**Paint edger with a swivelling handle**

**Who and why**
- Home decorators who paint a straight band of emulsion along ceilings, skirtings and door frames, without masking tape.
- They use it by hand or on an extension pole.

**Painting**
- One stroke covers a band at least 80 mm wide.
- Paint reaches within 2 mm of the adjoining surface. The painting face never touches that surface.
- The head is at most 145 mm across, to fit our tray.

**Handling**
- By hand: the handle keeps its set angle under a 30 N push on the wall, taken at the middle of the grip, wet or dry. Bare fingers set it, with 2 N m at most.
- On a pole: the head follows the wall by itself. The handle turns all round and, from its usual working angle, swings at least 35° in all, both fore and aft and sideways.
- Poles have a 3/4-5 Acme thread (19.05 mm, pitch 5.08 mm) on a 25 mm tip. At least 15 mm must engage.
- Dry mass is 125 g at most.

**Strength**
- 100 N pull between handle and head.
- 50 N knock on one guide against the ceiling.
- 15 N drag on the painting face, in any direction.

**Upkeep**
- A worn pad comes off and a new one goes on by hand, without tools, with 20 N at most.
- The tool gets wet with water and emulsion and is rinsed after use.

**Business**
- 200,000 a year.
- Factory cost is €1.50 at most, with one pad.
- We are a plastics moulding and sheet-cutting shop. Our moulds can't unscrew an inside thread.

The designer's answer:

**What the brief asks in forces**

The worst regular load is the 30 N push at the middle of the grip. With the handle 26° above the wall, that point is 56 mm behind the joint, so the joint must hold 30 × 0.056 = 1.7 N m. With the handle at its lowest, 11°, the lever is 65 mm and the moment 1.9 N m. The 15 N drag tries to pull the pad off its mounting, and a 50 N knock may land on one guide alone.

**Design decisions**

1. **Two wheels set the paint line.** A plain skid along the front edge is cheaper, but it drags on the ceiling and smears any paint it picks up. One wheel would let the head pivot. Two wheels 78 mm apart keep it parallel: 0.3 mm of difference between them skews the 125 mm edge by only 0.3 × 125/78 = 0.5 mm. They lie parallel to the pad, and their rims stand 1.2 mm beyond it. Hoods keep drips off them.

2. **The pad is 125 × 93 mm.** The 93 mm is the band's width. The pad's mounting adds about 2.5 mm a side, so the head is 130 mm across.

3. **A ball joint carries the handle.** A hinge on a turntable gives the full turn and one swing, but the sideways swing needs a third axis, and each axis needs a lock. One ball gives all three with one lock. It is 27 mm across; under the same clamp a 20 mm ball would hold a quarter less, 1.2 N m instead of 1.7, and fall well short of the push.

4. **A collar nut locks the ball by friction.** Teeth would hold better when wet, but only in steps. The collar presses a washer on the ball, and the ball into a socket in the base. Both seats touch about 20° from the equator, so they wedge.
   - Clamp from 2 N m, with friction 0.3: 2000/(0.4 + 7.2 + 5.8) = 149 N, for thread pitch, thread friction and lip friction.
   - Force on each seat: 149/sin 20° = 436 N.
   - Hold fore and aft, with friction 0.2 and a mean lever of about 9.6 mm (0.71 of the ball's radius): 2 × 436 × 0.2 × 9.6 = 1.7 N m. That is the best case: friction in the seats also resists the wedging, and can leave 149/(sin 20° + 0.2 cos 20°) = 281 N a seat and 1.1 N m.

   A gap of 0.9 mm stays between washer and boss, so the clamp always goes through the ball. A quarter turn lifts the collar 0.6 mm and frees the joint.

5. **The washer is keyed to the base.** If the ball pressed on the collar directly, swinging the handle could unscrew it. Two lugs pass the washer's share of the torque to the boss. The washer's bore is 24 mm, 3 mm less than the ball, so the ball can't pull out.

6. **The neck is bent.** A straight neck 10 mm deep would meet the washer's rim with the handle still 55° above the wall. The bent neck leaves the ball upward and then turns rearward, with the handle's axis offset 12 mm. The handle can then lie as low as 11°.

7. **The pad slides on rails and clicks over a catch.** Hook-and-loop tape clogs with emulsion, and screws need a tool. The pad's backing has two curled lips that pinch the base's side rails. A bead along each rail fills the curl to within 0.2 mm and takes the drag of the stroke. Rearward drag goes to a tooth under the base's front edge, in a window in the backing: 15/(8 × 0.5) = 4 MPa on the backing, and 15/(2 × 3 × 0.5) = 5 MPa of shear in the web in front of the window. A thumb between the hoods bends the front edge down 6° to clear the tooth.

8. **The pole screws into the handle's end.** A separate pole socket on the head would cost another piece. The thread is 25 mm long, behind a 5 mm plain mouth.

**Materials and making**

At 200,000 a year every piece earns its own tool. The cost aim rules out bought components: the shop buys only granules, sheet and glue.

- **Base (PP, injection moulded).** Dome and boss are cored from below, and eight 1.2 mm ribs back the pad. Side slides form the outside thread, and front slides the wheel posts' barbs.
- **Guide wheels (acetal, injection moulded).** They run on the PP posts without grease.
- **Ball neck (acetal, injection moulded).** Acetal hardly swells in water, so the ball keeps its fit. The mould parts on the middle plane, and slots and channels open along the pull keep the sections thin.
- **Clamp washer (PP, injection moulded).** Straight pull, with its seat open downward.
- **Collar nut (PP, injection moulded).** Its thread is only 1 mm deep, so it strips off a plain core with 1/22.2 = 4.5% of stretch.
- **Handle core (PP, injection moulded, then drilled and tapped).** The pole thread is 2.75 mm deep, too deep to strip.
- **Grip (closed-cell EVA foam, moulded on a core pin).** It takes up hardly any water.
- **Pad backing (0.5 mm rigid PVC).** Die-cut, window included, then its lips are curled hot. This saves an injection mould and gives thin, springy lips.
- **Pad cushion and face (4 mm open-cell foam, 2 mm flocked fabric).** Die-cut.

**Assembly**

1. Glue face to cushion, and cushion to backing.
2. Snap both wheels on their posts from below.
3. Blow the grip on the core with air, up to the rim.
4. Pass washer and then collar over the neck's spigot and round its bend to the ball.
5. Seat the ball, drop the washer's lugs into their slots, and screw the collar down.
6. Press the core on the spigot until the barbs snap.
7. Slide the pad on from the rear until it clicks.

**Check against the brief**

- Band of 80 mm: met, 93 mm.
- Paint within 2 mm, face clear of the surface: met. The gap is 1.2 mm with the pad on its stops and 1.5 mm with it back against the catch; the wheels' play takes off 0.1 mm. Cutting and gluing must keep the face's edge within the 0.6 mm then left to the limit and the 1.1 mm left to the surface.
- Head of 145 mm: met, 130 mm over the lips.
- Holding the angle: missed, wet and dry. Dry, the estimated 1.1 to 1.7 N m at best only just matches the push at 26° and falls short of the 1.9 N m at 11°. A wet ball halves the hold. PP also creeps, so the collar needs tightening again after a long rest. Before release the lock must be changed to one that holds the full 30 N push at 11°, wet and dry, with 2 N m at most on the collar, and that hold must be tried. The model doesn't have this change yet: it still has the friction lock described above.
- Full turn and 35° of swing: met, with 360°, 63° fore and aft and 41° sideways from the working angle. Sideways swing shrinks near the lowest position. A quarter turn of the collar frees the ball; whether the head then follows the wall by itself is to be tried on a pole.
- Pole: met, 20 mm of a 25 mm tip engages.
- Mass of 125 g: met, about 105 g.
- 100 N pull: to be tested. With the clamp added, the collar's thread sees about 250 N on 250 mm², or 1 MPa; the neck's snap into the core is the open point.
- 50 N knock: to be tested. The post's root sees 50 × 3.2/18.3 = 9 MPa, but the thin hood that carries the post is not worked out.
- 15 N drag: to be tested on a wet wall. The backing's web sees 5 MPa of shear, with bending across the window on top. A few tenths of a newton can bow the thin tongue off its tooth. On the wall the push holds it home; off the wall only the lips' pinch keeps the pad on, and paint loosens that. The tongue must therefore be stiffened, or the catch moved close to the rails, before release; the model has neither yet.
- Pad change within 20 N: to be tested; about 11 N on and 8 N off are expected dry. With paint on the rails the pad slides more loosely.
- Wet use and rinsing: nothing in it rusts, but the glue must be chosen for water, and its hold after soaking and the rinsing of socket and thread are to be tested.
- €1.50: not costed, and what the changes to the lock and to the pad's tongue or catch will add is open. The sheet backing and the lack of bought components serve it.

design.py (build123d, millimetres) builds the pieces and their assembly, and ends with product, the parts list, where each made piece names the folder of its shop programs. Its other words: bodies: what moves as one, the first standing still; joins: how the copies of a body hold; joints: a tree, each at 0 in the pose drawn; after: joints that move first; holds_by: the pair that keeps a setting, or hand, or load; flexible: thin and springy; stops: copies that meet at the end of a range; order: each copy with the way it comes from, and how far; show: about six seconds of the product at work; comes_out: pulls right out; limbs: a latch, tab or flap that bends as part of its piece; yearly: how many are made in a year; spec: the ratings, loads, sizes and flows of such a product; turn: leaves its place by turning; lead: screwed in along its way.

FILE: design.py
from math import cos, radians, sin, sqrt, tan

from build123d import *


WALL = 2.5
DRAFT = 1
EDGE = 0.3  # radius of small edges
PLAY = 0.2  # clearance a side between the mouldings

# Pad
FACE_T, CUSHION_T, BACKING_T = 2, 4, 0.5
PAD_W, PAD_D, PAD_FRONT, PAD_CORNER = 125, 93, 49.5, 2
PILE = 0.5  # the face stands this far beyond the cushion
TONGUE_W, TONGUE_FRONT = 112, 48.5  # the backing under the wheels
LIP_REAR, LIP_FRONT = -46, 33.5
LIP_DIP, LIP_LEG = 8, 4  # each lip curls over and dips onto its rail
LIP_FREE = 8  # degrees that the free lip curls further: its pinch on the rail keeps the pad snug
WINDOW_W, WINDOW_L, WINDOW_WEB, WINDOW_CORNER = 10, 3.5, 3, 0.5  # in the tongue, for the base's catch

# Base, heights from its underside
BASE_W, BASE_D, BASE_CORNER = 125, 95, 1.5
RAIL_W, RAIL_H, RAIL_EDGE, RAIL_FLANK = 6, 3.5, 1, 40
LEAD_L, LEAD_H, LEAD_R = 5, 2, 10  # the rail's end is thinner than the free lip's gap
BEAD_REAR, BEAD_FRONT, BEAD_TIP = -44, 32, 0.5  # a bead along each rail fills the lip's curl and locates the pad sideways
STOP_W, STOP_L = 5, 2.5  # lugs under the rails that end the pad's travel
CATCH_W, CATCH_H, CATCH_LAND, CATCH_RAMP, CATCH_GAP = 8, 0.8, 0.5, 30, 0.3  # a tooth under the front edge keeps the pad at its stops
CATCH_OPEN = 6  # degrees that a thumb bends the tongue down to free the pad
DOME_D, DOME_TOP_D, DOME_H, DOME_ARC = 88, 52, 9.5, 60
DOME_SHOULDER = (40, 5)  # radius and height at which the crown turns down
HOOD_X, HOOD_Y, HOOD_W, HOOD_RISE, HOOD_L, HOOD_TOE = 39, 42, 33, 6.3, 51, 4
BLEND = 1.2
BOSS_H, BALL_Z = 19.1, 17
SEAT_FROM, SEAT_TO = 12, 28  # degrees under the equator: the ball wedges in this band of the socket
SOCKET_PLAY, SOCKET_FLOOR = 0.4, 0.8  # it is free above the band and under it
# The collar's thread is the deepest that PP strips off a core, as the shop's moulds don't unscrew
THREAD_D, THREAD_PITCH, THREAD_DEPTH, THREAD_CREST, THREAD_EDGE, THREAD_PLAY = 46, 2.5, 1, 0.65, 0.2, 0.15
LOAD_FLANK, BACK_FLANK, RAMP_R, RAMP_ARC = 20, 30, 5, 45
THREAD_Z, THREAD_TURNS, ENGAGED_TURNS = 17.5, 2.5, 2.1
RIB_T, RIB_FROM, RIB_L, RIB_COUNT = 1.2, 5, 39.5, 8
POST_D, POST_FLATS, POST_BLADE, POST_SLOT, POST_FOOT_D = 7, 6.6, 2.6, 1.2, 2
POST_BARB, POST_BARB_W = 0.5, 2.2
POST_TIP_Z, POST_BARB_Z, POST_ROOT_Z = 0.2, 1.1, 5.6

# Guide wheel
WHEEL_D, WHEEL_PROUD = 20, 1.2
WHEEL_T, WHEEL_WEB, WHEEL_RIM = 2.3, 1.6, 1.6
HUB_D, HUB_PLAY, HUB_FLOAT, HUB_LEAD = 10, 0.2, 0.3, 0.4

# Swivel, heights from the ball's centre
BALL_D = 27
TOP = 8.5  # of washer and collar, which are flush
WASHER_BORE, WASHER_RING_D = 24, 34.2
WASHER_D, WASHER_Z = 42, 3  # a closed ring, which the ball can't wedge open
KEY_X, KEY_L, KEY_T, KEY_H = 17.5, 6, 2, 3.5  # two lugs key the washer to the boss, so the ball can't turn the collar
GROOVE_D, GROOVE_W, GROOVE_DEPTH = 30, 1.6, 1.5  # cores out the washer
COLLAR_D, COLLAR_H, COLLAR_CROWN, COLLAR_EDGE = 54.5, 15, 2.4, 1.5
RECESS_D, RECESS_W, RECESS_FLANK, RECESS_COUNT = 51, 17, 55, 6
RECESS_CORNER, RECESS_EDGE = 1, 0.6

# Ball neck: Z along the handle and Y above it, from the ball's centre
OFFSET = 12  # of the handle's axis
BAND_W, FIN_T, FIN_PITCH, FIN_COUNT = 12, 1.5, 5.3, 3
SLOT_FLOOR_D = 22
NECK_W, NECK_T, NECK_WALL, NECK_BEND = 12.5, 10, 2.4, 14
NECK_ROOT, NECK_KNEE, NECK_THROAT = (5, 1.5), (15, 7), (6, 8)
KNEE_R, BEND_R, NECK_EDGE = 2, 8, 0.6
FLANGE_D, FLANGE_T, NOSE_AT = 17, 2, 27
SPIGOT_D, SPIGOT_FLATS, SPIGOT_L, SPIGOT_TAPER = 14, 11, 30, 1.8
SPIGOT_TIGHT = 0.1  # interference on the round and across the flats
PIN_DRAFT = 0.6  # of bores and ribs
BARB, BARB_GAP, BARB_L, FORK_W, FORK_L = 0.5, 0.4, 3.5, 9, 12.5
HOLLOW_W, HOLLOW_L, HOLLOW_PITCH = 7.5, 7.5, 10  # two pockets a side core out the spigot

# Handle core and grip, lengths from the core's nose
CORE_L, RIM_D, RIM_T, RIM_EDGE = 86, 27.5, 4.5, 1
CORE_D, NOSE_D, BORE_D, RINGED_L = 23.5, 21, 13.2, 50
RING_D, RING_ROOT_D, RING_GAP, RING_PITCH, RING_FIRST, RING_COUNT = 21.5, 18, 3.5, 6, 5.5, 8
POCKET_R, POCKET_W, POCKET_RIB, POCKET_COUNT = 11.5, 1.4, 3.4, 8
POCKET_DEPTH = 2.8
MOUTH_D, MOUTH_L = 19.8, 5
# Extension pole's thread, 3/4-5 Acme 2G inside (ASME B1.5); tapped, as the shop's moulds don't unscrew
POLE_MAJOR, POLE_MINOR, POLE_PITCH, POLE_L = 19.6, 14.1, 5.08, 25
GRIP_AT, GRIP_BORE, GRIP_BORE_REAR = 1, 19.8, 22  # the bore is drawn as moulded; fitted, it is stretched over the core
# Front edge, crests and waists in turn, rear edge: (radius, length from the grip's front)
GRIP_WAVE = [(12, 0), (14.6, 7), (13.3, 15), (14.4, 23), (13.4, 35.5), (14.7, 49.5), (13.9, 62.5), (15.3, 77.5), (14.8, CORE_L - RIM_T - GRIP_AT)]

RISE, SWING, COLLAR_TURN, POCKET_TURN = 26, 4.5, -12, 14

SLOPE, PIN_SLOPE = tan(radians(DRAFT)), tan(radians(PIN_DRAFT))
BASE_Z = FACE_T + CUSHION_T + BACKING_T
BOSS_R = THREAD_D / 2 - THREAD_DEPTH
WHEEL_Y = PAD_FRONT + WHEEL_PROUD - WHEEL_D / 2
WHEEL_Z = POST_BARB_Z + HUB_FLOAT / 2
LIP_R = (RAIL_H + LIP_LEG * sin(radians(LIP_DIP))) / (1 + cos(radians(LIP_DIP)))
WINDOW_FRONT = TONGUE_FRONT - WINDOW_WEB
POLE_END = CORE_L - MOUTH_L - POLE_L
DRILL_END = POLE_END - 2 * POLE_PITCH
CENTRE = Vector(0, 0, BASE_Z + BALL_Z)
STANDING = (Align.CENTER, Align.CENTER, Align.MIN)


def thread_r(z, way):
    """Radius of the boss (way 1) or of the collar's bore (-1) at a height over the base's underside; both have the same draft."""
    return BOSS_R + (BOSS_H - z) * SLOPE + (THREAD_DEPTH + THREAD_PLAY if way < 0 else 0)


def thread(wall_r, way):
    """A right-hand ridge that follows its wall's draft, outward (way 1) or inward (-1); it rises from a ramped start, load flank up."""
    root, crest = wall_r - way * EDGE, wall_r + way * THREAD_DEPTH
    load, back = [(THREAD_DEPTH + EDGE) * tan(radians(flank)) for flank in (LOAD_FLANK, BACK_FLANK)]
    with BuildPart() as ridge:
        with BuildSketch(Plane.XZ) as section:
            Polygon((root, -THREAD_CREST - back), (crest, -THREAD_CREST), (crest, 0), (root, load), align=None)
            fillet(section.vertices().sort_by_distance((crest, 0))[:2], THREAD_EDGE)
        sweep(path=Edge.make_helix(THREAD_PITCH, THREAD_PITCH * THREAD_TURNS, wall_r, angle=way * DRAFT), is_frenet=True)
        revolve(section.sketch, Axis((crest - way * RAMP_R, 0, 0), (0, 0, -way)), RAMP_ARC)
    return ridge.part


def keys(play=0):
    """The outline of the washer's lugs, or of their slots in the boss."""
    with BuildSketch() as outline:
        with PolarLocations(KEY_X, 2):
            SlotOverall(KEY_L + 2 * play, KEY_T + 2 * play, rotation=90)
    return outline.sketch


def dome_and_hoods():
    """The raised shapes of the base; one wall lower they are its hollow."""
    arch = (HOOD_W**2 / 4 + HOOD_RISE**2) / (2 * HOOD_RISE)
    with BuildPart() as hood:
        with BuildSketch():
            Ellipse(HOOD_L * arch / (HOOD_W / 2), arch)
            split(bisect_by=Plane.XZ)
        revolve(axis=Axis.X)
    with BuildPart() as shapes:
        with BuildSketch(Plane.YZ):
            with BuildLine():
                crown = RadiusArc((DOME_TOP_D / 2, DOME_H), DOME_SHOULDER, DOME_ARC)
                flank = TangentArc(crown @ 1, (DOME_D / 2, WALL - 1), tangent=crown % 1)
                Polyline(flank @ 1, (0, WALL - 1), (0, DOME_H), crown @ 0)
            make_face()
        revolve(axis=Axis.Z)
        for side in (-1, 1):
            with Locations((side * HOOD_X, HOOD_Y, WALL + HOOD_RISE - arch)):
                add(hood.part, rotation=(0, 0, 90 - side * HOOD_TOE))
    return shapes.part


def base_hollow():
    """The room under dome, hoods and boss, less the socket's wall and the ribs that back the pad"""
    shapes = dome_and_hoods()
    with BuildPart() as hollow:
        add(Pos(0, 0, -WALL) * shapes)
        with BuildSketch():
            Circle(thread_r(0, 1) - WALL)
        extrude(amount=BOSS_H - WALL, taper=DRAFT)
        with Locations((0, 0, BALL_Z)):
            Sphere(BALL_D / 2 + WALL, mode=Mode.SUBTRACT)
        with BuildSketch():
            with PolarLocations(RIB_FROM, RIB_COUNT, 180 / RIB_COUNT):
                Rectangle(RIB_L, RIB_T, align=(Align.MIN, Align.CENTER))
        extrude(amount=BOSS_H, taper=-PIN_DRAFT, mode=Mode.SUBTRACT)
    return hollow.part


def wheel_post():
    """A stiff blade carries the wheel and props the backing; a thin barbed finger on each side keeps the hub under the land"""
    with BuildPart() as post:
        with BuildSketch(Plane.XY.offset(POST_BARB_Z)):
            Circle(POST_D / 2)
            Rectangle(POST_FLATS, HUB_D, mode=Mode.INTERSECT)
        extrude(amount=HOOD_RISE - POST_BARB_Z)
        with BuildSketch(Plane.XZ):
            Polygon((0, 0), (POST_FOOT_D / 4, 0), (POST_FOOT_D / 2, POST_TIP_Z), (POST_FLATS / 2, POST_TIP_Z),
                    (POST_D / 2 + POST_BARB, POST_BARB_Z - PLAY), (POST_D / 2 + POST_BARB, POST_BARB_Z), (0, POST_BARB_Z), align=None)
        head = revolve(axis=Axis.Z, mode=Mode.PRIVATE)
        add(head & Box(HUB_D, POST_BARB_W, POST_ROOT_Z, mode=Mode.PRIVATE))
        with BuildSketch():
            with GridLocations(POST_BLADE + POST_SLOT, 0, 2, 1):
                Rectangle(POST_SLOT, HUB_D)
        extrude(amount=HOOD_RISE, taper=PIN_DRAFT, mode=Mode.SUBTRACT)
        # The land, with a radius at the roots of blade and fingers
        with BuildSketch(Location((0, 0, POST_ROOT_Z), (DRAFT, 0, 0))):
            SlotCenterPoint((0, HUB_D), (0, 0), HUB_D)
        extrude(amount=WALL / 2)
        fillet([e for root in post.faces().sort_by(SortBy.AREA)[-2:] for wire in root.inner_wires() for e in wire.edges()], EDGE)
    return post.part


def rail_bead():
    """It runs in the lip's curl with a moulding's play, and is pointed at the rear to start the pad"""
    with BuildPart() as bead:
        with BuildSketch():
            Polygon((0, BEAD_REAR), (BEAD_TIP, BEAD_REAR), (LIP_R - PLAY, BEAD_REAR + LEAD_L), (LIP_R - PLAY, BEAD_FRONT), (0, BEAD_FRONT), align=None)
        revolve(axis=Axis.Y)
    return bead.part


def make_base():
    shapes, hollow, post, bead, slots = dome_and_hoods(), base_hollow(), wheel_post(), rail_bead(), keys(PLAY)
    ridge = Location((0, 0, THREAD_Z), (180, 0, 90)) * thread(thread_r(THREAD_Z, 1), 1)
    with BuildPart() as base:
        # Plate with a rail along each short side, tapered at the rear to start the pad
        with BuildSketch():
            RectangleRounded(BASE_W, BASE_D, BASE_CORNER)
        outline = extrude(amount=BOSS_H, taper=DRAFT)
        with BuildSketch(Plane.YZ) as above:
            Polygon((-BASE_D / 2, LEAD_H), (LEAD_L - BASE_D / 2, RAIL_H), (BASE_D / 2, RAIL_H), (BASE_D / 2, BOSS_H), (-BASE_D / 2, BOSS_H), align=None)
            fillet(above.vertices().group_by(Axis.X)[1], LEAD_R)
        extrude(amount=BASE_W, both=True, mode=Mode.SUBTRACT)
        fillet(base.edges().filter_by(Axis.Y).group_by(Axis.Z)[-1], RAIL_EDGE)
        with BuildSketch(Plane.XY.offset(WALL)):
            Rectangle(BASE_W - 2 * RAIL_W, 2 * BASE_D)
        extrude(amount=RAIL_H, taper=-RAIL_FLANK, mode=Mode.SUBTRACT)
        # Dome and hoods, blended into the plate and into each other
        add(shapes & outline)
        creases = base.edges(Select.LAST).filter_by_position(Axis.Z, WALL - 0.1, DOME_H - 0.1)
        fillet([e for e in creases if e.center().Y < BASE_D / 2 - 1 and e.length > 1], BLEND)
        # Threaded boss with the ball's socket and the washer's slots
        with Locations((0, 0, DOME_H)):
            Cone(thread_r(DOME_H, 1), BOSS_R, BOSS_H - DOME_H, align=STANDING)
        chamfer(base.edges().group_by(Axis.Z)[-1], EDGE)
        add(hollow, mode=Mode.SUBTRACT)
        with BuildSketch(Plane.XZ):
            with BuildLine():
                seat = CenterArc((0, BALL_Z), BALL_D / 2, -SEAT_TO, SEAT_TO - SEAT_FROM)
                floor = TangentArc((0, BALL_Z - BALL_D / 2 - SOCKET_FLOOR), seat @ 0, tangent=(1, 0))
                Polyline(seat @ 1, (BALL_D / 2 + SOCKET_PLAY, BALL_Z), (BALL_D / 2 + SOCKET_PLAY + PLAY, BOSS_H), (0, BOSS_H), floor @ 0)
            make_face()
        revolve(axis=Axis.Z, mode=Mode.SUBTRACT)
        extrude(Pos(0, 0, BOSS_H) * slots, amount=-WALL, taper=DRAFT, mode=Mode.SUBTRACT)
        add(ridge)
        # Wheel posts, beads and pad stops
        add([(Pos(x, WHEEL_Y) * post) & outline for x in (-HOOD_X, HOOD_X)])
        with Locations((0, 0, LIP_R)), GridLocations(BASE_W, 0, 2, 1):
            add(bead)
        with BuildSketch():
            with Locations((0, LIP_FRONT + STOP_L / 2)), GridLocations(BASE_W - RAIL_W, 0, 2, 1):
                Rectangle(STOP_W, STOP_L)
        extrude(amount=-BACKING_T)
        # Pad catch: the tongue rides over its ramp, and the window drops behind its square face
        with BuildSketch(Plane.YZ):
            with Locations((WINDOW_FRONT - CATCH_GAP, 0)):
                Polygon((0, 0), (-CATCH_LAND - CATCH_H / tan(radians(CATCH_RAMP)), 0), (-CATCH_LAND, -CATCH_H), (0, -CATCH_H), align=None)
        extrude(amount=CATCH_W / 2, both=True)
    return base.part


def make_guide_wheel():
    bore, rim, top = (POST_D + HUB_PLAY) / 2, WHEEL_D / 2 - WHEEL_RIM, POST_ROOT_Z - POST_BARB_Z - HUB_FLOAT
    with BuildPart() as wheel:
        with BuildSketch(Plane.XZ) as section:
            Polygon((bore, 0), (WHEEL_D / 2, 0), (WHEEL_D / 2, WHEEL_T), (rim, WHEEL_T), (rim, WHEEL_WEB), (HUB_D / 2, WHEEL_WEB),
                    (HUB_D / 2, top), (bore, top), align=None)
            fillet(section.vertices().filter_by(lambda v: v.X > bore + 0.1), EDGE)
            chamfer(section.vertices().sort_by_distance((bore, top))[0], HUB_LEAD)  # leads the barbs in
        revolve(axis=Axis.Z)
    return wheel.part


def make_clamp_washer():
    lugs = Pos(0, 0, WASHER_Z) * keys()
    with BuildPart() as washer:
        with BuildSketch(Plane.XZ) as section:
            Polygon((WASHER_BORE / 2, WASHER_Z), (WASHER_D / 2, WASHER_Z), (WASHER_D / 2, WASHER_Z + WALL), (WASHER_RING_D / 2, WASHER_Z + WALL),
                    (WASHER_RING_D / 2, TOP), (WASHER_BORE / 2 + (TOP - WASHER_Z) * SLOPE, TOP), align=None)
            fillet(section.vertices().group_by(Axis.Y)[-1], EDGE)
            Circle(BALL_D / 2, mode=Mode.SUBTRACT)  # seat above the ball's equator
            with Locations((GROOVE_D / 2, WASHER_Z)):
                Trapezoid(GROOVE_W, GROOVE_DEPTH, 80, align=(Align.CENTER, Align.MIN), mode=Mode.SUBTRACT)
        revolve(axis=Axis.Z)
        extrude(lugs, amount=-KEY_H, taper=DRAFT)
        fillet(washer.edges(Select.LAST).group_by(Axis.Z)[-1], EDGE)
        chamfer(washer.edges().group_by(Axis.Z)[0], EDGE)
    return washer.part


def make_collar_nut():
    foot, lip, opening = TOP - COLLAR_H, WASHER_Z + WALL, WASHER_RING_D / 2 + PLAY
    # Tight, its thread's load flank lies on the boss's
    start = THREAD_Z - ENGAGED_TURNS * THREAD_PITCH - (THREAD_DEPTH - THREAD_PLAY) * tan(radians(LOAD_FLANK))
    ridge = Location((0, 0, start - BALL_Z), (0, 0, 270 - 360 * ENGAGED_TURNS - COLLAR_TURN)) * thread(thread_r(start, -1), -1)
    with BuildPart() as collar:
        with BuildSketch(Plane.XZ) as section:
            with BuildLine():
                crown = TangentArc((opening, TOP), (COLLAR_D / 2 - COLLAR_H * SLOPE, TOP - COLLAR_CROWN), tangent=(1, 0))
                Polyline(crown @ 1, (COLLAR_D / 2, foot), *[(thread_r(BALL_Z + z, -1), z) for z in (foot, lip)], (opening, lip), crown @ 0)
            make_face()
            fillet(section.vertices().sort_by(Axis.X)[-2], COLLAR_EDGE)
            fillet(section.vertices().sort_by(Axis.Y)[-1], EDGE)
        revolve(axis=Axis.Z)
        # Finger recesses, blended into the crown
        with BuildSketch(Plane.XY.offset(foot)) as recesses:
            with PolarLocations(COLLAR_D / 2, RECESS_COUNT, 90 / RECESS_COUNT):
                Trapezoid(RECESS_W + 2 * (COLLAR_D - RECESS_D) / tan(radians(RECESS_FLANK)), 2 * (COLLAR_D - RECESS_D), RECESS_FLANK, rotation=90)
            Circle(RECESS_D / 2 + COLLAR_H * SLOPE, mode=Mode.SUBTRACT)
            fillet(recesses.vertices(), RECESS_CORNER)
        extrude(amount=COLLAR_H, taper=-DRAFT, mode=Mode.SUBTRACT)
        fillet(collar.edges(Select.LAST).filter_by(lambda e: e.length > RECESS_W / 2).sort_by(Axis.Z)[-RECESS_COUNT:], RECESS_EDGE)
        add(ridge)
    return collar.part


def ball_slots():
    """The slots on one side of the ball: a cone inside the bearing band, less the fins."""
    rim = sqrt(BALL_D**2 - BAND_W**2) / 2
    flare = (rim - SLOT_FLOOR_D / 2) / (BAND_W / 2 - WALL / 2)
    with BuildPart() as slots:
        with Locations(Plane.YZ.offset(WALL / 2)):
            Cone(SLOT_FLOOR_D / 2, SLOT_FLOOR_D / 2 + flare * BALL_D / 2, BALL_D / 2, align=STANDING)
        with BuildSketch(Plane.YZ.offset(WALL / 2)):
            with GridLocations(0, FIN_PITCH, 1, FIN_COUNT):
                Rectangle(2 * BALL_D, FIN_T)
        extrude(amount=BALL_D / 2, taper=DRAFT, mode=Mode.SUBTRACT)
        with BuildSketch(Plane.YZ.offset(WALL / 2)):  # cross fin
            Rectangle(FIN_T, 2 * BALL_D)
        extrude(amount=BALL_D / 2, taper=DRAFT, mode=Mode.SUBTRACT)
    return slots.part


def spigot():
    """Flange, and a tapered spigot with two flats that is pressed into the core until its forked, barbed end snaps"""
    r, ledge, end = SPIGOT_D / 2, SPIGOT_L + BARB_GAP, SPIGOT_L + BARB_L
    tip = r - ledge * tan(radians(SPIGOT_TAPER))
    with BuildPart() as plug:
        with BuildSketch(Plane.YZ):
            Polygon((0, 0), (r, 0), (tip, ledge), (tip + BARB, ledge + 0.02), (tip + BARB, ledge + BARB), (tip - BARB, end), (0, end + 0.2), align=None)
        revolve(axis=Axis.Z)
        with BuildSketch():
            Rectangle(SPIGOT_FLATS, FLANGE_D)
        extrude(amount=end + 1, taper=SPIGOT_TAPER, mode=Mode.INTERSECT)
        with BuildSketch(Plane.YZ):
            Polygon((0, -FLANGE_T - 0.4), (FLANGE_D / 2, -FLANGE_T), (FLANGE_D / 2, 0), (0, 0.1), align=None)
        revolve(axis=Axis.Z)
        with BuildSketch(Plane.YZ):
            with Locations((0, end)):
                RectangleRounded(FORK_W, 2 * FORK_L, 1.5)
        extrude(amount=r, both=True, taper=-DRAFT, mode=Mode.SUBTRACT)
        with BuildSketch(Plane.YZ.offset(WALL / 2)):
            with Locations((0, 1), (0, 1 + HOLLOW_PITCH)):
                RectangleRounded(HOLLOW_W, HOLLOW_L, 1, align=(Align.CENTER, Align.MIN))
        hollow = extrude(amount=r, taper=-DRAFT, mode=Mode.SUBTRACT)
        mirror(hollow, Plane.YZ, mode=Mode.SUBTRACT)
    return plug.part


def make_ball_neck():
    slots, plug = ball_slots(), spigot()
    upper, lower, end = OFFSET + NECK_T / 2, OFFSET - NECK_T / 2, NOSE_AT - 0.2
    with BuildPart() as neck:
        with BuildSketch(Plane.YZ) as side:
            Polygon(NECK_ROOT, NECK_KNEE, (upper, NECK_BEND), (upper, end), (lower, end), (lower, NECK_BEND), NECK_THROAT, align=None)
            fillet(side.vertices().sort_by_distance(NECK_KNEE)[0], KNEE_R)
            fillet(side.vertices().filter_by(lambda v: abs(v.Y - NECK_BEND) < 0.01), BEND_R)
        extrude(amount=NECK_W / 2, both=True, taper=DRAFT)
        fillet(neck.edges().filter_by(lambda e: abs(e.center().X) > NECK_W / 2 - 0.01), NECK_EDGE)
        # A channel in each side leaves an I-section
        with BuildSketch(Plane.YZ.offset(WALL / 2)):
            add(side.sketch_local)
            offset(amount=-NECK_WALL)
        channel = extrude(amount=NECK_W / 2, taper=-DRAFT, mode=Mode.SUBTRACT)
        mirror(channel, Plane.YZ, mode=Mode.SUBTRACT)
        Sphere(BALL_D / 2, rotation=(0, 90, 0))
        add([slots, slots.mirror(Plane.YZ)], mode=Mode.SUBTRACT)
        with Locations((0, OFFSET, NOSE_AT)):
            add(plug)
    return neck.part

def make_handle_core(tapped=True):
    rim, mouth = CORE_L - RIM_T, CORE_L - MOUTH_L
    with BuildPart() as core:
        with BuildSketch(Plane.YZ) as section:
            Polygon((0, 0), (FLANGE_D / 2, 0), (NOSE_D / 2, (NOSE_D - FLANGE_D) / 2 * SLOPE), (RING_D / 2, GRIP_AT), (RING_D / 2, RINGED_L),
                    (CORE_D / 2, POLE_END), (CORE_D / 2, rim), (RIM_D / 2, rim + 0.1), (RIM_D / 2 - RIM_T * SLOPE, CORE_L),
                    (MOUTH_D / 2 + MOUTH_L * SLOPE, CORE_L), (MOUTH_D / 2, mouth), (BORE_D / 2 + PIN_SLOPE * (mouth - SPIGOT_L), mouth),
                    (BORE_D / 2, SPIGOT_L), (0, SPIGOT_L), align=None)
            fillet(section.vertices().group_by(Axis.Y)[-1].sort_by(Axis.X)[-1], RIM_EDGE)
            chamfer(section.vertices().group_by(Axis.Y)[-1].sort_by(Axis.X)[0], EDGE)
            # Ring grooves thin the wall and key the foam
            with Locations([(RING_D / 2, RING_FIRST + k * RING_PITCH) for k in range(RING_COUNT)]):
                Trapezoid(RING_GAP, (RING_D - RING_ROOT_D) / 2, 85, rotation=90, align=(Align.CENTER, Align.MIN), mode=Mode.SUBTRACT)
        revolve(axis=Axis.Z)
        # Socket for the spigot
        with BuildSketch():
            Circle((SPIGOT_D - SPIGOT_TIGHT) / 2)
            Rectangle(SPIGOT_FLATS - SPIGOT_TIGHT, CORE_D, mode=Mode.INTERSECT)
        extrude(amount=SPIGOT_L, taper=SPIGOT_TAPER, mode=Mode.SUBTRACT)
        # Pockets in the rim
        with BuildSketch(Plane.XY.offset(CORE_L)):
            Circle(POCKET_R + POCKET_W / 2)
            Circle(POCKET_R - POCKET_W / 2, mode=Mode.SUBTRACT)
            with PolarLocations(POCKET_R, POCKET_COUNT, POCKET_TURN):
                Rectangle(3 * POCKET_W, POCKET_RIB, mode=Mode.SUBTRACT)
        extrude(amount=-POCKET_DEPTH, mode=Mode.SUBTRACT)
        if tapped:
            with Locations((0, 0, mouth)):
                Hole(POLE_MINOR / 2, mouth - DRILL_END)
                Hole(POLE_MAJOR / 2, POLE_L)
    return core.part


def grip_outline():
    """The grip's waves as tangent arcs, from the front to the rear."""
    front, *turns, rear = [Vector(p) for p in GRIP_WAVE]
    with BuildLine() as outline:
        TangentArc(turns[0], front, tangent=(0, -1))
        for a, b in zip(turns, turns[1:]):
            TangentArc(a, (a + b) / 2, tangent=(0, 1))
            TangentArc(b, (a + b) / 2, tangent=(0, -1))
        TangentArc(turns[-1], rear, tangent=(0, 1))
    return outline.edges().sort_by(Axis.Y)


def make_grip():
    waves, front, rear = grip_outline(), GRIP_WAVE[0], GRIP_WAVE[-1]
    with BuildPart() as grip:
        with BuildSketch(Plane.XZ):
            with BuildLine():
                add(waves)
                Polyline(rear, (GRIP_BORE_REAR / 2, rear[1]), (GRIP_BORE / 2, 0), front)
            make_face()
        revolve(axis=Axis.Z)
    return grip.part


def make_pad_backing():
    with BuildPart() as backing:
        with BuildSketch(Plane.XZ.offset(-LIP_FRONT)):
            with BuildLine():
                floor = Line((0, BACKING_T / 2), (BASE_W / 2, BACKING_T / 2))
                curl = JernArc(floor @ 1, floor % 1, LIP_R + BACKING_T / 2, 180 + LIP_DIP)
                PolarLine(curl @ 1, LIP_LEG, 180 + LIP_DIP)
            trace(line_width=BACKING_T)
        extrude(amount=LIP_FRONT - LIP_REAR, dir=(0, -1, 0))
        mirror(about=Plane.YZ)
        with BuildSketch():
            RectangleRounded(TONGUE_W, TONGUE_FRONT, PAD_CORNER, align=(Align.CENTER, Align.MIN))
            with Locations((0, WINDOW_FRONT - WINDOW_L / 2)):
                RectangleRounded(WINDOW_W, WINDOW_L, WINDOW_CORNER, mode=Mode.SUBTRACT)
        extrude(amount=BACKING_T)
    return backing.part


def pad_layer(thickness, inset=0):
    with BuildPart() as layer:
        with BuildSketch():
            RectangleRounded(PAD_W - 2 * inset, PAD_D - 2 * inset, PAD_CORNER)
        extrude(amount=thickness)
    return layer.part


def make_pad_cushion():
    return pad_layer(CUSHION_T, PILE)


def make_pad_face():
    return pad_layer(FACE_T)


if __name__ == "__main__":
    wheel = make_guide_wheel()
    ball = Location(CENTRE, (0, 0, SWING)) * Rot(90 - RISE, 0, 0)
    assembly = Compound(children=[
        Location((0, 0, BASE_Z)) * make_base(),  # Base-1
        *[Location((x, WHEEL_Y, BASE_Z + WHEEL_Z)) * wheel for x in (-HOOD_X, HOOD_X)],  # Guide wheel
        Location(CENTRE) * make_clamp_washer(),  # Clamp washer-1
        Location(CENTRE, (0, 0, COLLAR_TURN)) * make_collar_nut(),  # Collar nut-1
        ball * make_ball_neck(),  # Ball neck-1
        ball * Location((0, OFFSET, NOSE_AT)) * make_handle_core(),  # Handle core-1
        ball * Location((0, OFFSET, NOSE_AT + GRIP_AT)) * make_grip(),  # Grip-1
        Location((0, 0, FACE_T + CUSHION_T)) * make_pad_backing(),  # Pad backing-1
        Location((0, PAD_FRONT - PAD_D / 2, FACE_T)) * make_pad_cushion(),  # Pad cushion-1
        Location((0, PAD_FRONT - PAD_D / 2, 0)) * make_pad_face(),  # Pad face-1
    ])

RED = "#c4221f plastic"
UP, DOWN = [0, 0, 1], [0, 0, -1]
REARWARD = Vector(0, -1, 0).rotate(Axis.X, -RISE).rotate(Axis.Z, SWING)

product = {
    "name": "Paint edger with swivel handle",
    "yearly": 200000,
    "pieces": {
        "Base": {"folder": "base", "material": "PP", "finish": RED},
        "Guide wheel": {"folder": "guide_wheel", "material": "acetal (POM)", "finish": RED},
        "Clamp washer": {"folder": "clamp_washer", "material": "PP", "finish": RED},
        "Collar nut": {"folder": "collar_nut", "material": "PP", "finish": RED},
        "Ball neck": {"folder": "ball_neck", "material": "acetal (POM)", "finish": RED},
        "Handle core": {"folder": "handle_core", "material": "PP", "finish": RED},
        "Grip": {"folder": "grip", "material": "foam", "finish": "black foam"},  # closed-cell EVA
        "Pad backing": {"folder": "pad_backing", "material": "PVC", "finish": "#d6d2e0 plastic", "flexible": True},
        "Pad cushion": {"folder": "pad_cushion", "material": "foam", "finish": "white foam"},  # open-cell polyurethane
        "Pad face": {"folder": "pad_face", "material": "fabric", "finish": "white fabric"},
    },
    "bodies": {
        "base": ["Base-1"],
        "left wheel": ["Guide wheel-1"],
        "right wheel": ["Guide wheel-2"],
        "collar": ["Collar nut-1"],
        "washer": ["Clamp washer-1"],
        "handle": ["Ball neck-1", "Handle core-1", "Grip-1"],
        "pad": ["Pad backing-1", "Pad cushion-1", "Pad face-1"],
    },
    "joins": [
        ["Ball neck-1", "Handle core-1", "press"],
        ["Ball neck-1", "Handle core-1", "snap"],
        ["Guide wheel-1", "Base-1", "snap"],
        ["Guide wheel-2", "Base-1", "snap"],
        ["Pad backing-1", "Base-1", "snap"],
        ["Grip-1", "Handle core-1", "press"],  # blown on with air and held by its stretch
        ["Pad cushion-1", "Pad backing-1", "glue"],
        ["Pad face-1", "Pad cushion-1", "glue"],
    ],
    "joints": [
        {"name": "collar", "type": "screw", "on": "base", "moves": "collar", "at": CENTRE, "axis": UP, "pitch": THREAD_PITCH,
         "range": [0, 720], "comes_out": True},
        {"name": "washer", "type": "slide", "on": "base", "moves": "washer", "at": CENTRE, "axis": UP, "after": {"collar": 90},
         "range": [0, THREAD_PITCH / 4]},
        # The collar presses the washer on the ball and the ball into the socket; both seats wedge, and their friction holds it
        {"name": "swivel", "type": "ball", "on": "base", "moves": "handle", "at": CENTRE, "axis": UP, "after": {"collar": 90},
         "range": {"tilt": [-21.5, 19.5], "lean": [-15, 48.5], "turn": [-180, 180]}, "holds_by": ["Collar nut-1", "Clamp washer-1"]},
        {"name": "left wheel", "type": "hinge", "on": "base", "moves": "left wheel", "at": [-HOOD_X, WHEEL_Y, BASE_Z + WHEEL_T], "axis": UP},
        {"name": "right wheel", "type": "hinge", "on": "base", "moves": "right wheel", "at": [HOOD_X, WHEEL_Y, BASE_Z + WHEEL_T], "axis": UP},
        # The catch keeps the pad at its stops; a thumb presses the pad's front edge down between the hoods and slides it off rearward
        {"name": "pad", "type": "slide", "on": "base", "moves": "pad", "at": [0, 0, BASE_Z], "axis": [0, -1, 0], "range": [0, BASE_D],
         "after": {"catch": CATCH_OPEN}, "comes_out": True, "holds_by": ["Pad backing-1", "Base-1"]},
    ],
    "limbs": [
        {"name": "catch", "of": "Pad backing-1", "box": [[-PAD_W / 2, LIP_FRONT, -BACKING_T], [PAD_W / 2, PAD_FRONT, 2 * BACKING_T]],
         "at": [0, LIP_FRONT, BASE_Z - BACKING_T / 2], "axis": [-1, 0, 0], "range": [0, CATCH_OPEN]},
    ],
    "stops": [
        {"joint": "pad", "at": 0, "between": ["Pad backing-1", "Base-1"]},
        {"joint": "washer", "at": 0, "between": ["Clamp washer-1", "Ball neck-1"]},
        {"joint": "collar", "at": 0, "between": ["Collar nut-1", "Clamp washer-1"]},
    ],
    "order": [
        {"put": ["Base-1"]},
        {"put": ["Guide wheel-1", "Guide wheel-2"], "from": DOWN, "travel": 10},
        # Washer and collar go over the spigot and round the neck's bend
        {"group": "swivel", "steps": [
            {"put": ["Ball neck-1"]},
            {"put": ["Clamp washer-1"], "from": REARWARD, "travel": 70,
             "turn": {"at": CENTRE + (0, -WASHER_RING_D / 2, WASHER_Z), "axis": [1, 0, 0], "angle": 50}},
            {"put": ["Collar nut-1"], "from": REARWARD, "travel": 70,
             "turn": {"at": CENTRE + (0, -WASHER_D / 2, WASHER_Z + WALL), "axis": [1, 0, 0], "angle": 30}},
        ]},
        # Ball and washer drop straight into socket and slots; then the collar alone is screwed down
        {"put": ["@swivel"], "from": UP, "travel": 30, "lead": THREAD_PITCH, "at": CENTRE},
        {"group": "handle", "steps": [{"put": ["Handle core-1"]}, {"put": ["Grip-1"], "from": -REARWARD, "travel": CORE_L}]},
        {"put": ["@handle"], "from": REARWARD, "travel": 40},
        {"group": "pad", "steps": [{"put": ["Pad backing-1"]}, {"put": ["Pad cushion-1"], "from": DOWN, "travel": 10}, {"put": ["Pad face-1"], "from": DOWN, "travel": 10}]},
        {"put": ["@pad"], "from": [0, -1, 0], "travel": 100},
    ],
    "show": [
        {"move": {"catch": CATCH_OPEN}, "seconds": 0.2},
        {"move": {"pad": 55}, "seconds": 0.6},
        {"move": {"pad": 0}, "seconds": 0.6},
        {"move": {"catch": 0}, "seconds": 0.2},
        {"move": {"collar": 90}, "seconds": 0.6},
        {"move": {"swivel.lean": 35}, "seconds": 0.7},
        {"move": {"swivel.lean": 0}, "seconds": 0.6},
        {"move": {"swivel.turn": 85}, "seconds": 0.7},
        {"move": {"swivel.turn": -95}, "seconds": 1.1},
        {"move": {"collar": 0}, "seconds": 0.6},
        {"move": {"left wheel": 720, "right wheel": 720}, "seconds": 1, "steady": True},
    ],
    "spec": {
        "grams": 105,
        "mates": [["Handle core-1", "3/4-5"]],
        "loads": [
            {"on": "Grip-1", "newtons": 30, "way": DOWN},  # push on the wall
            {"on": "Ball neck-1", "newtons": 100, "way": UP, "at": CENTRE},  # pull on the ball
            {"on": "Guide wheel-1", "newtons": 50, "way": [0, -1, 0]},  # knock against the ceiling
        ],
    },
}
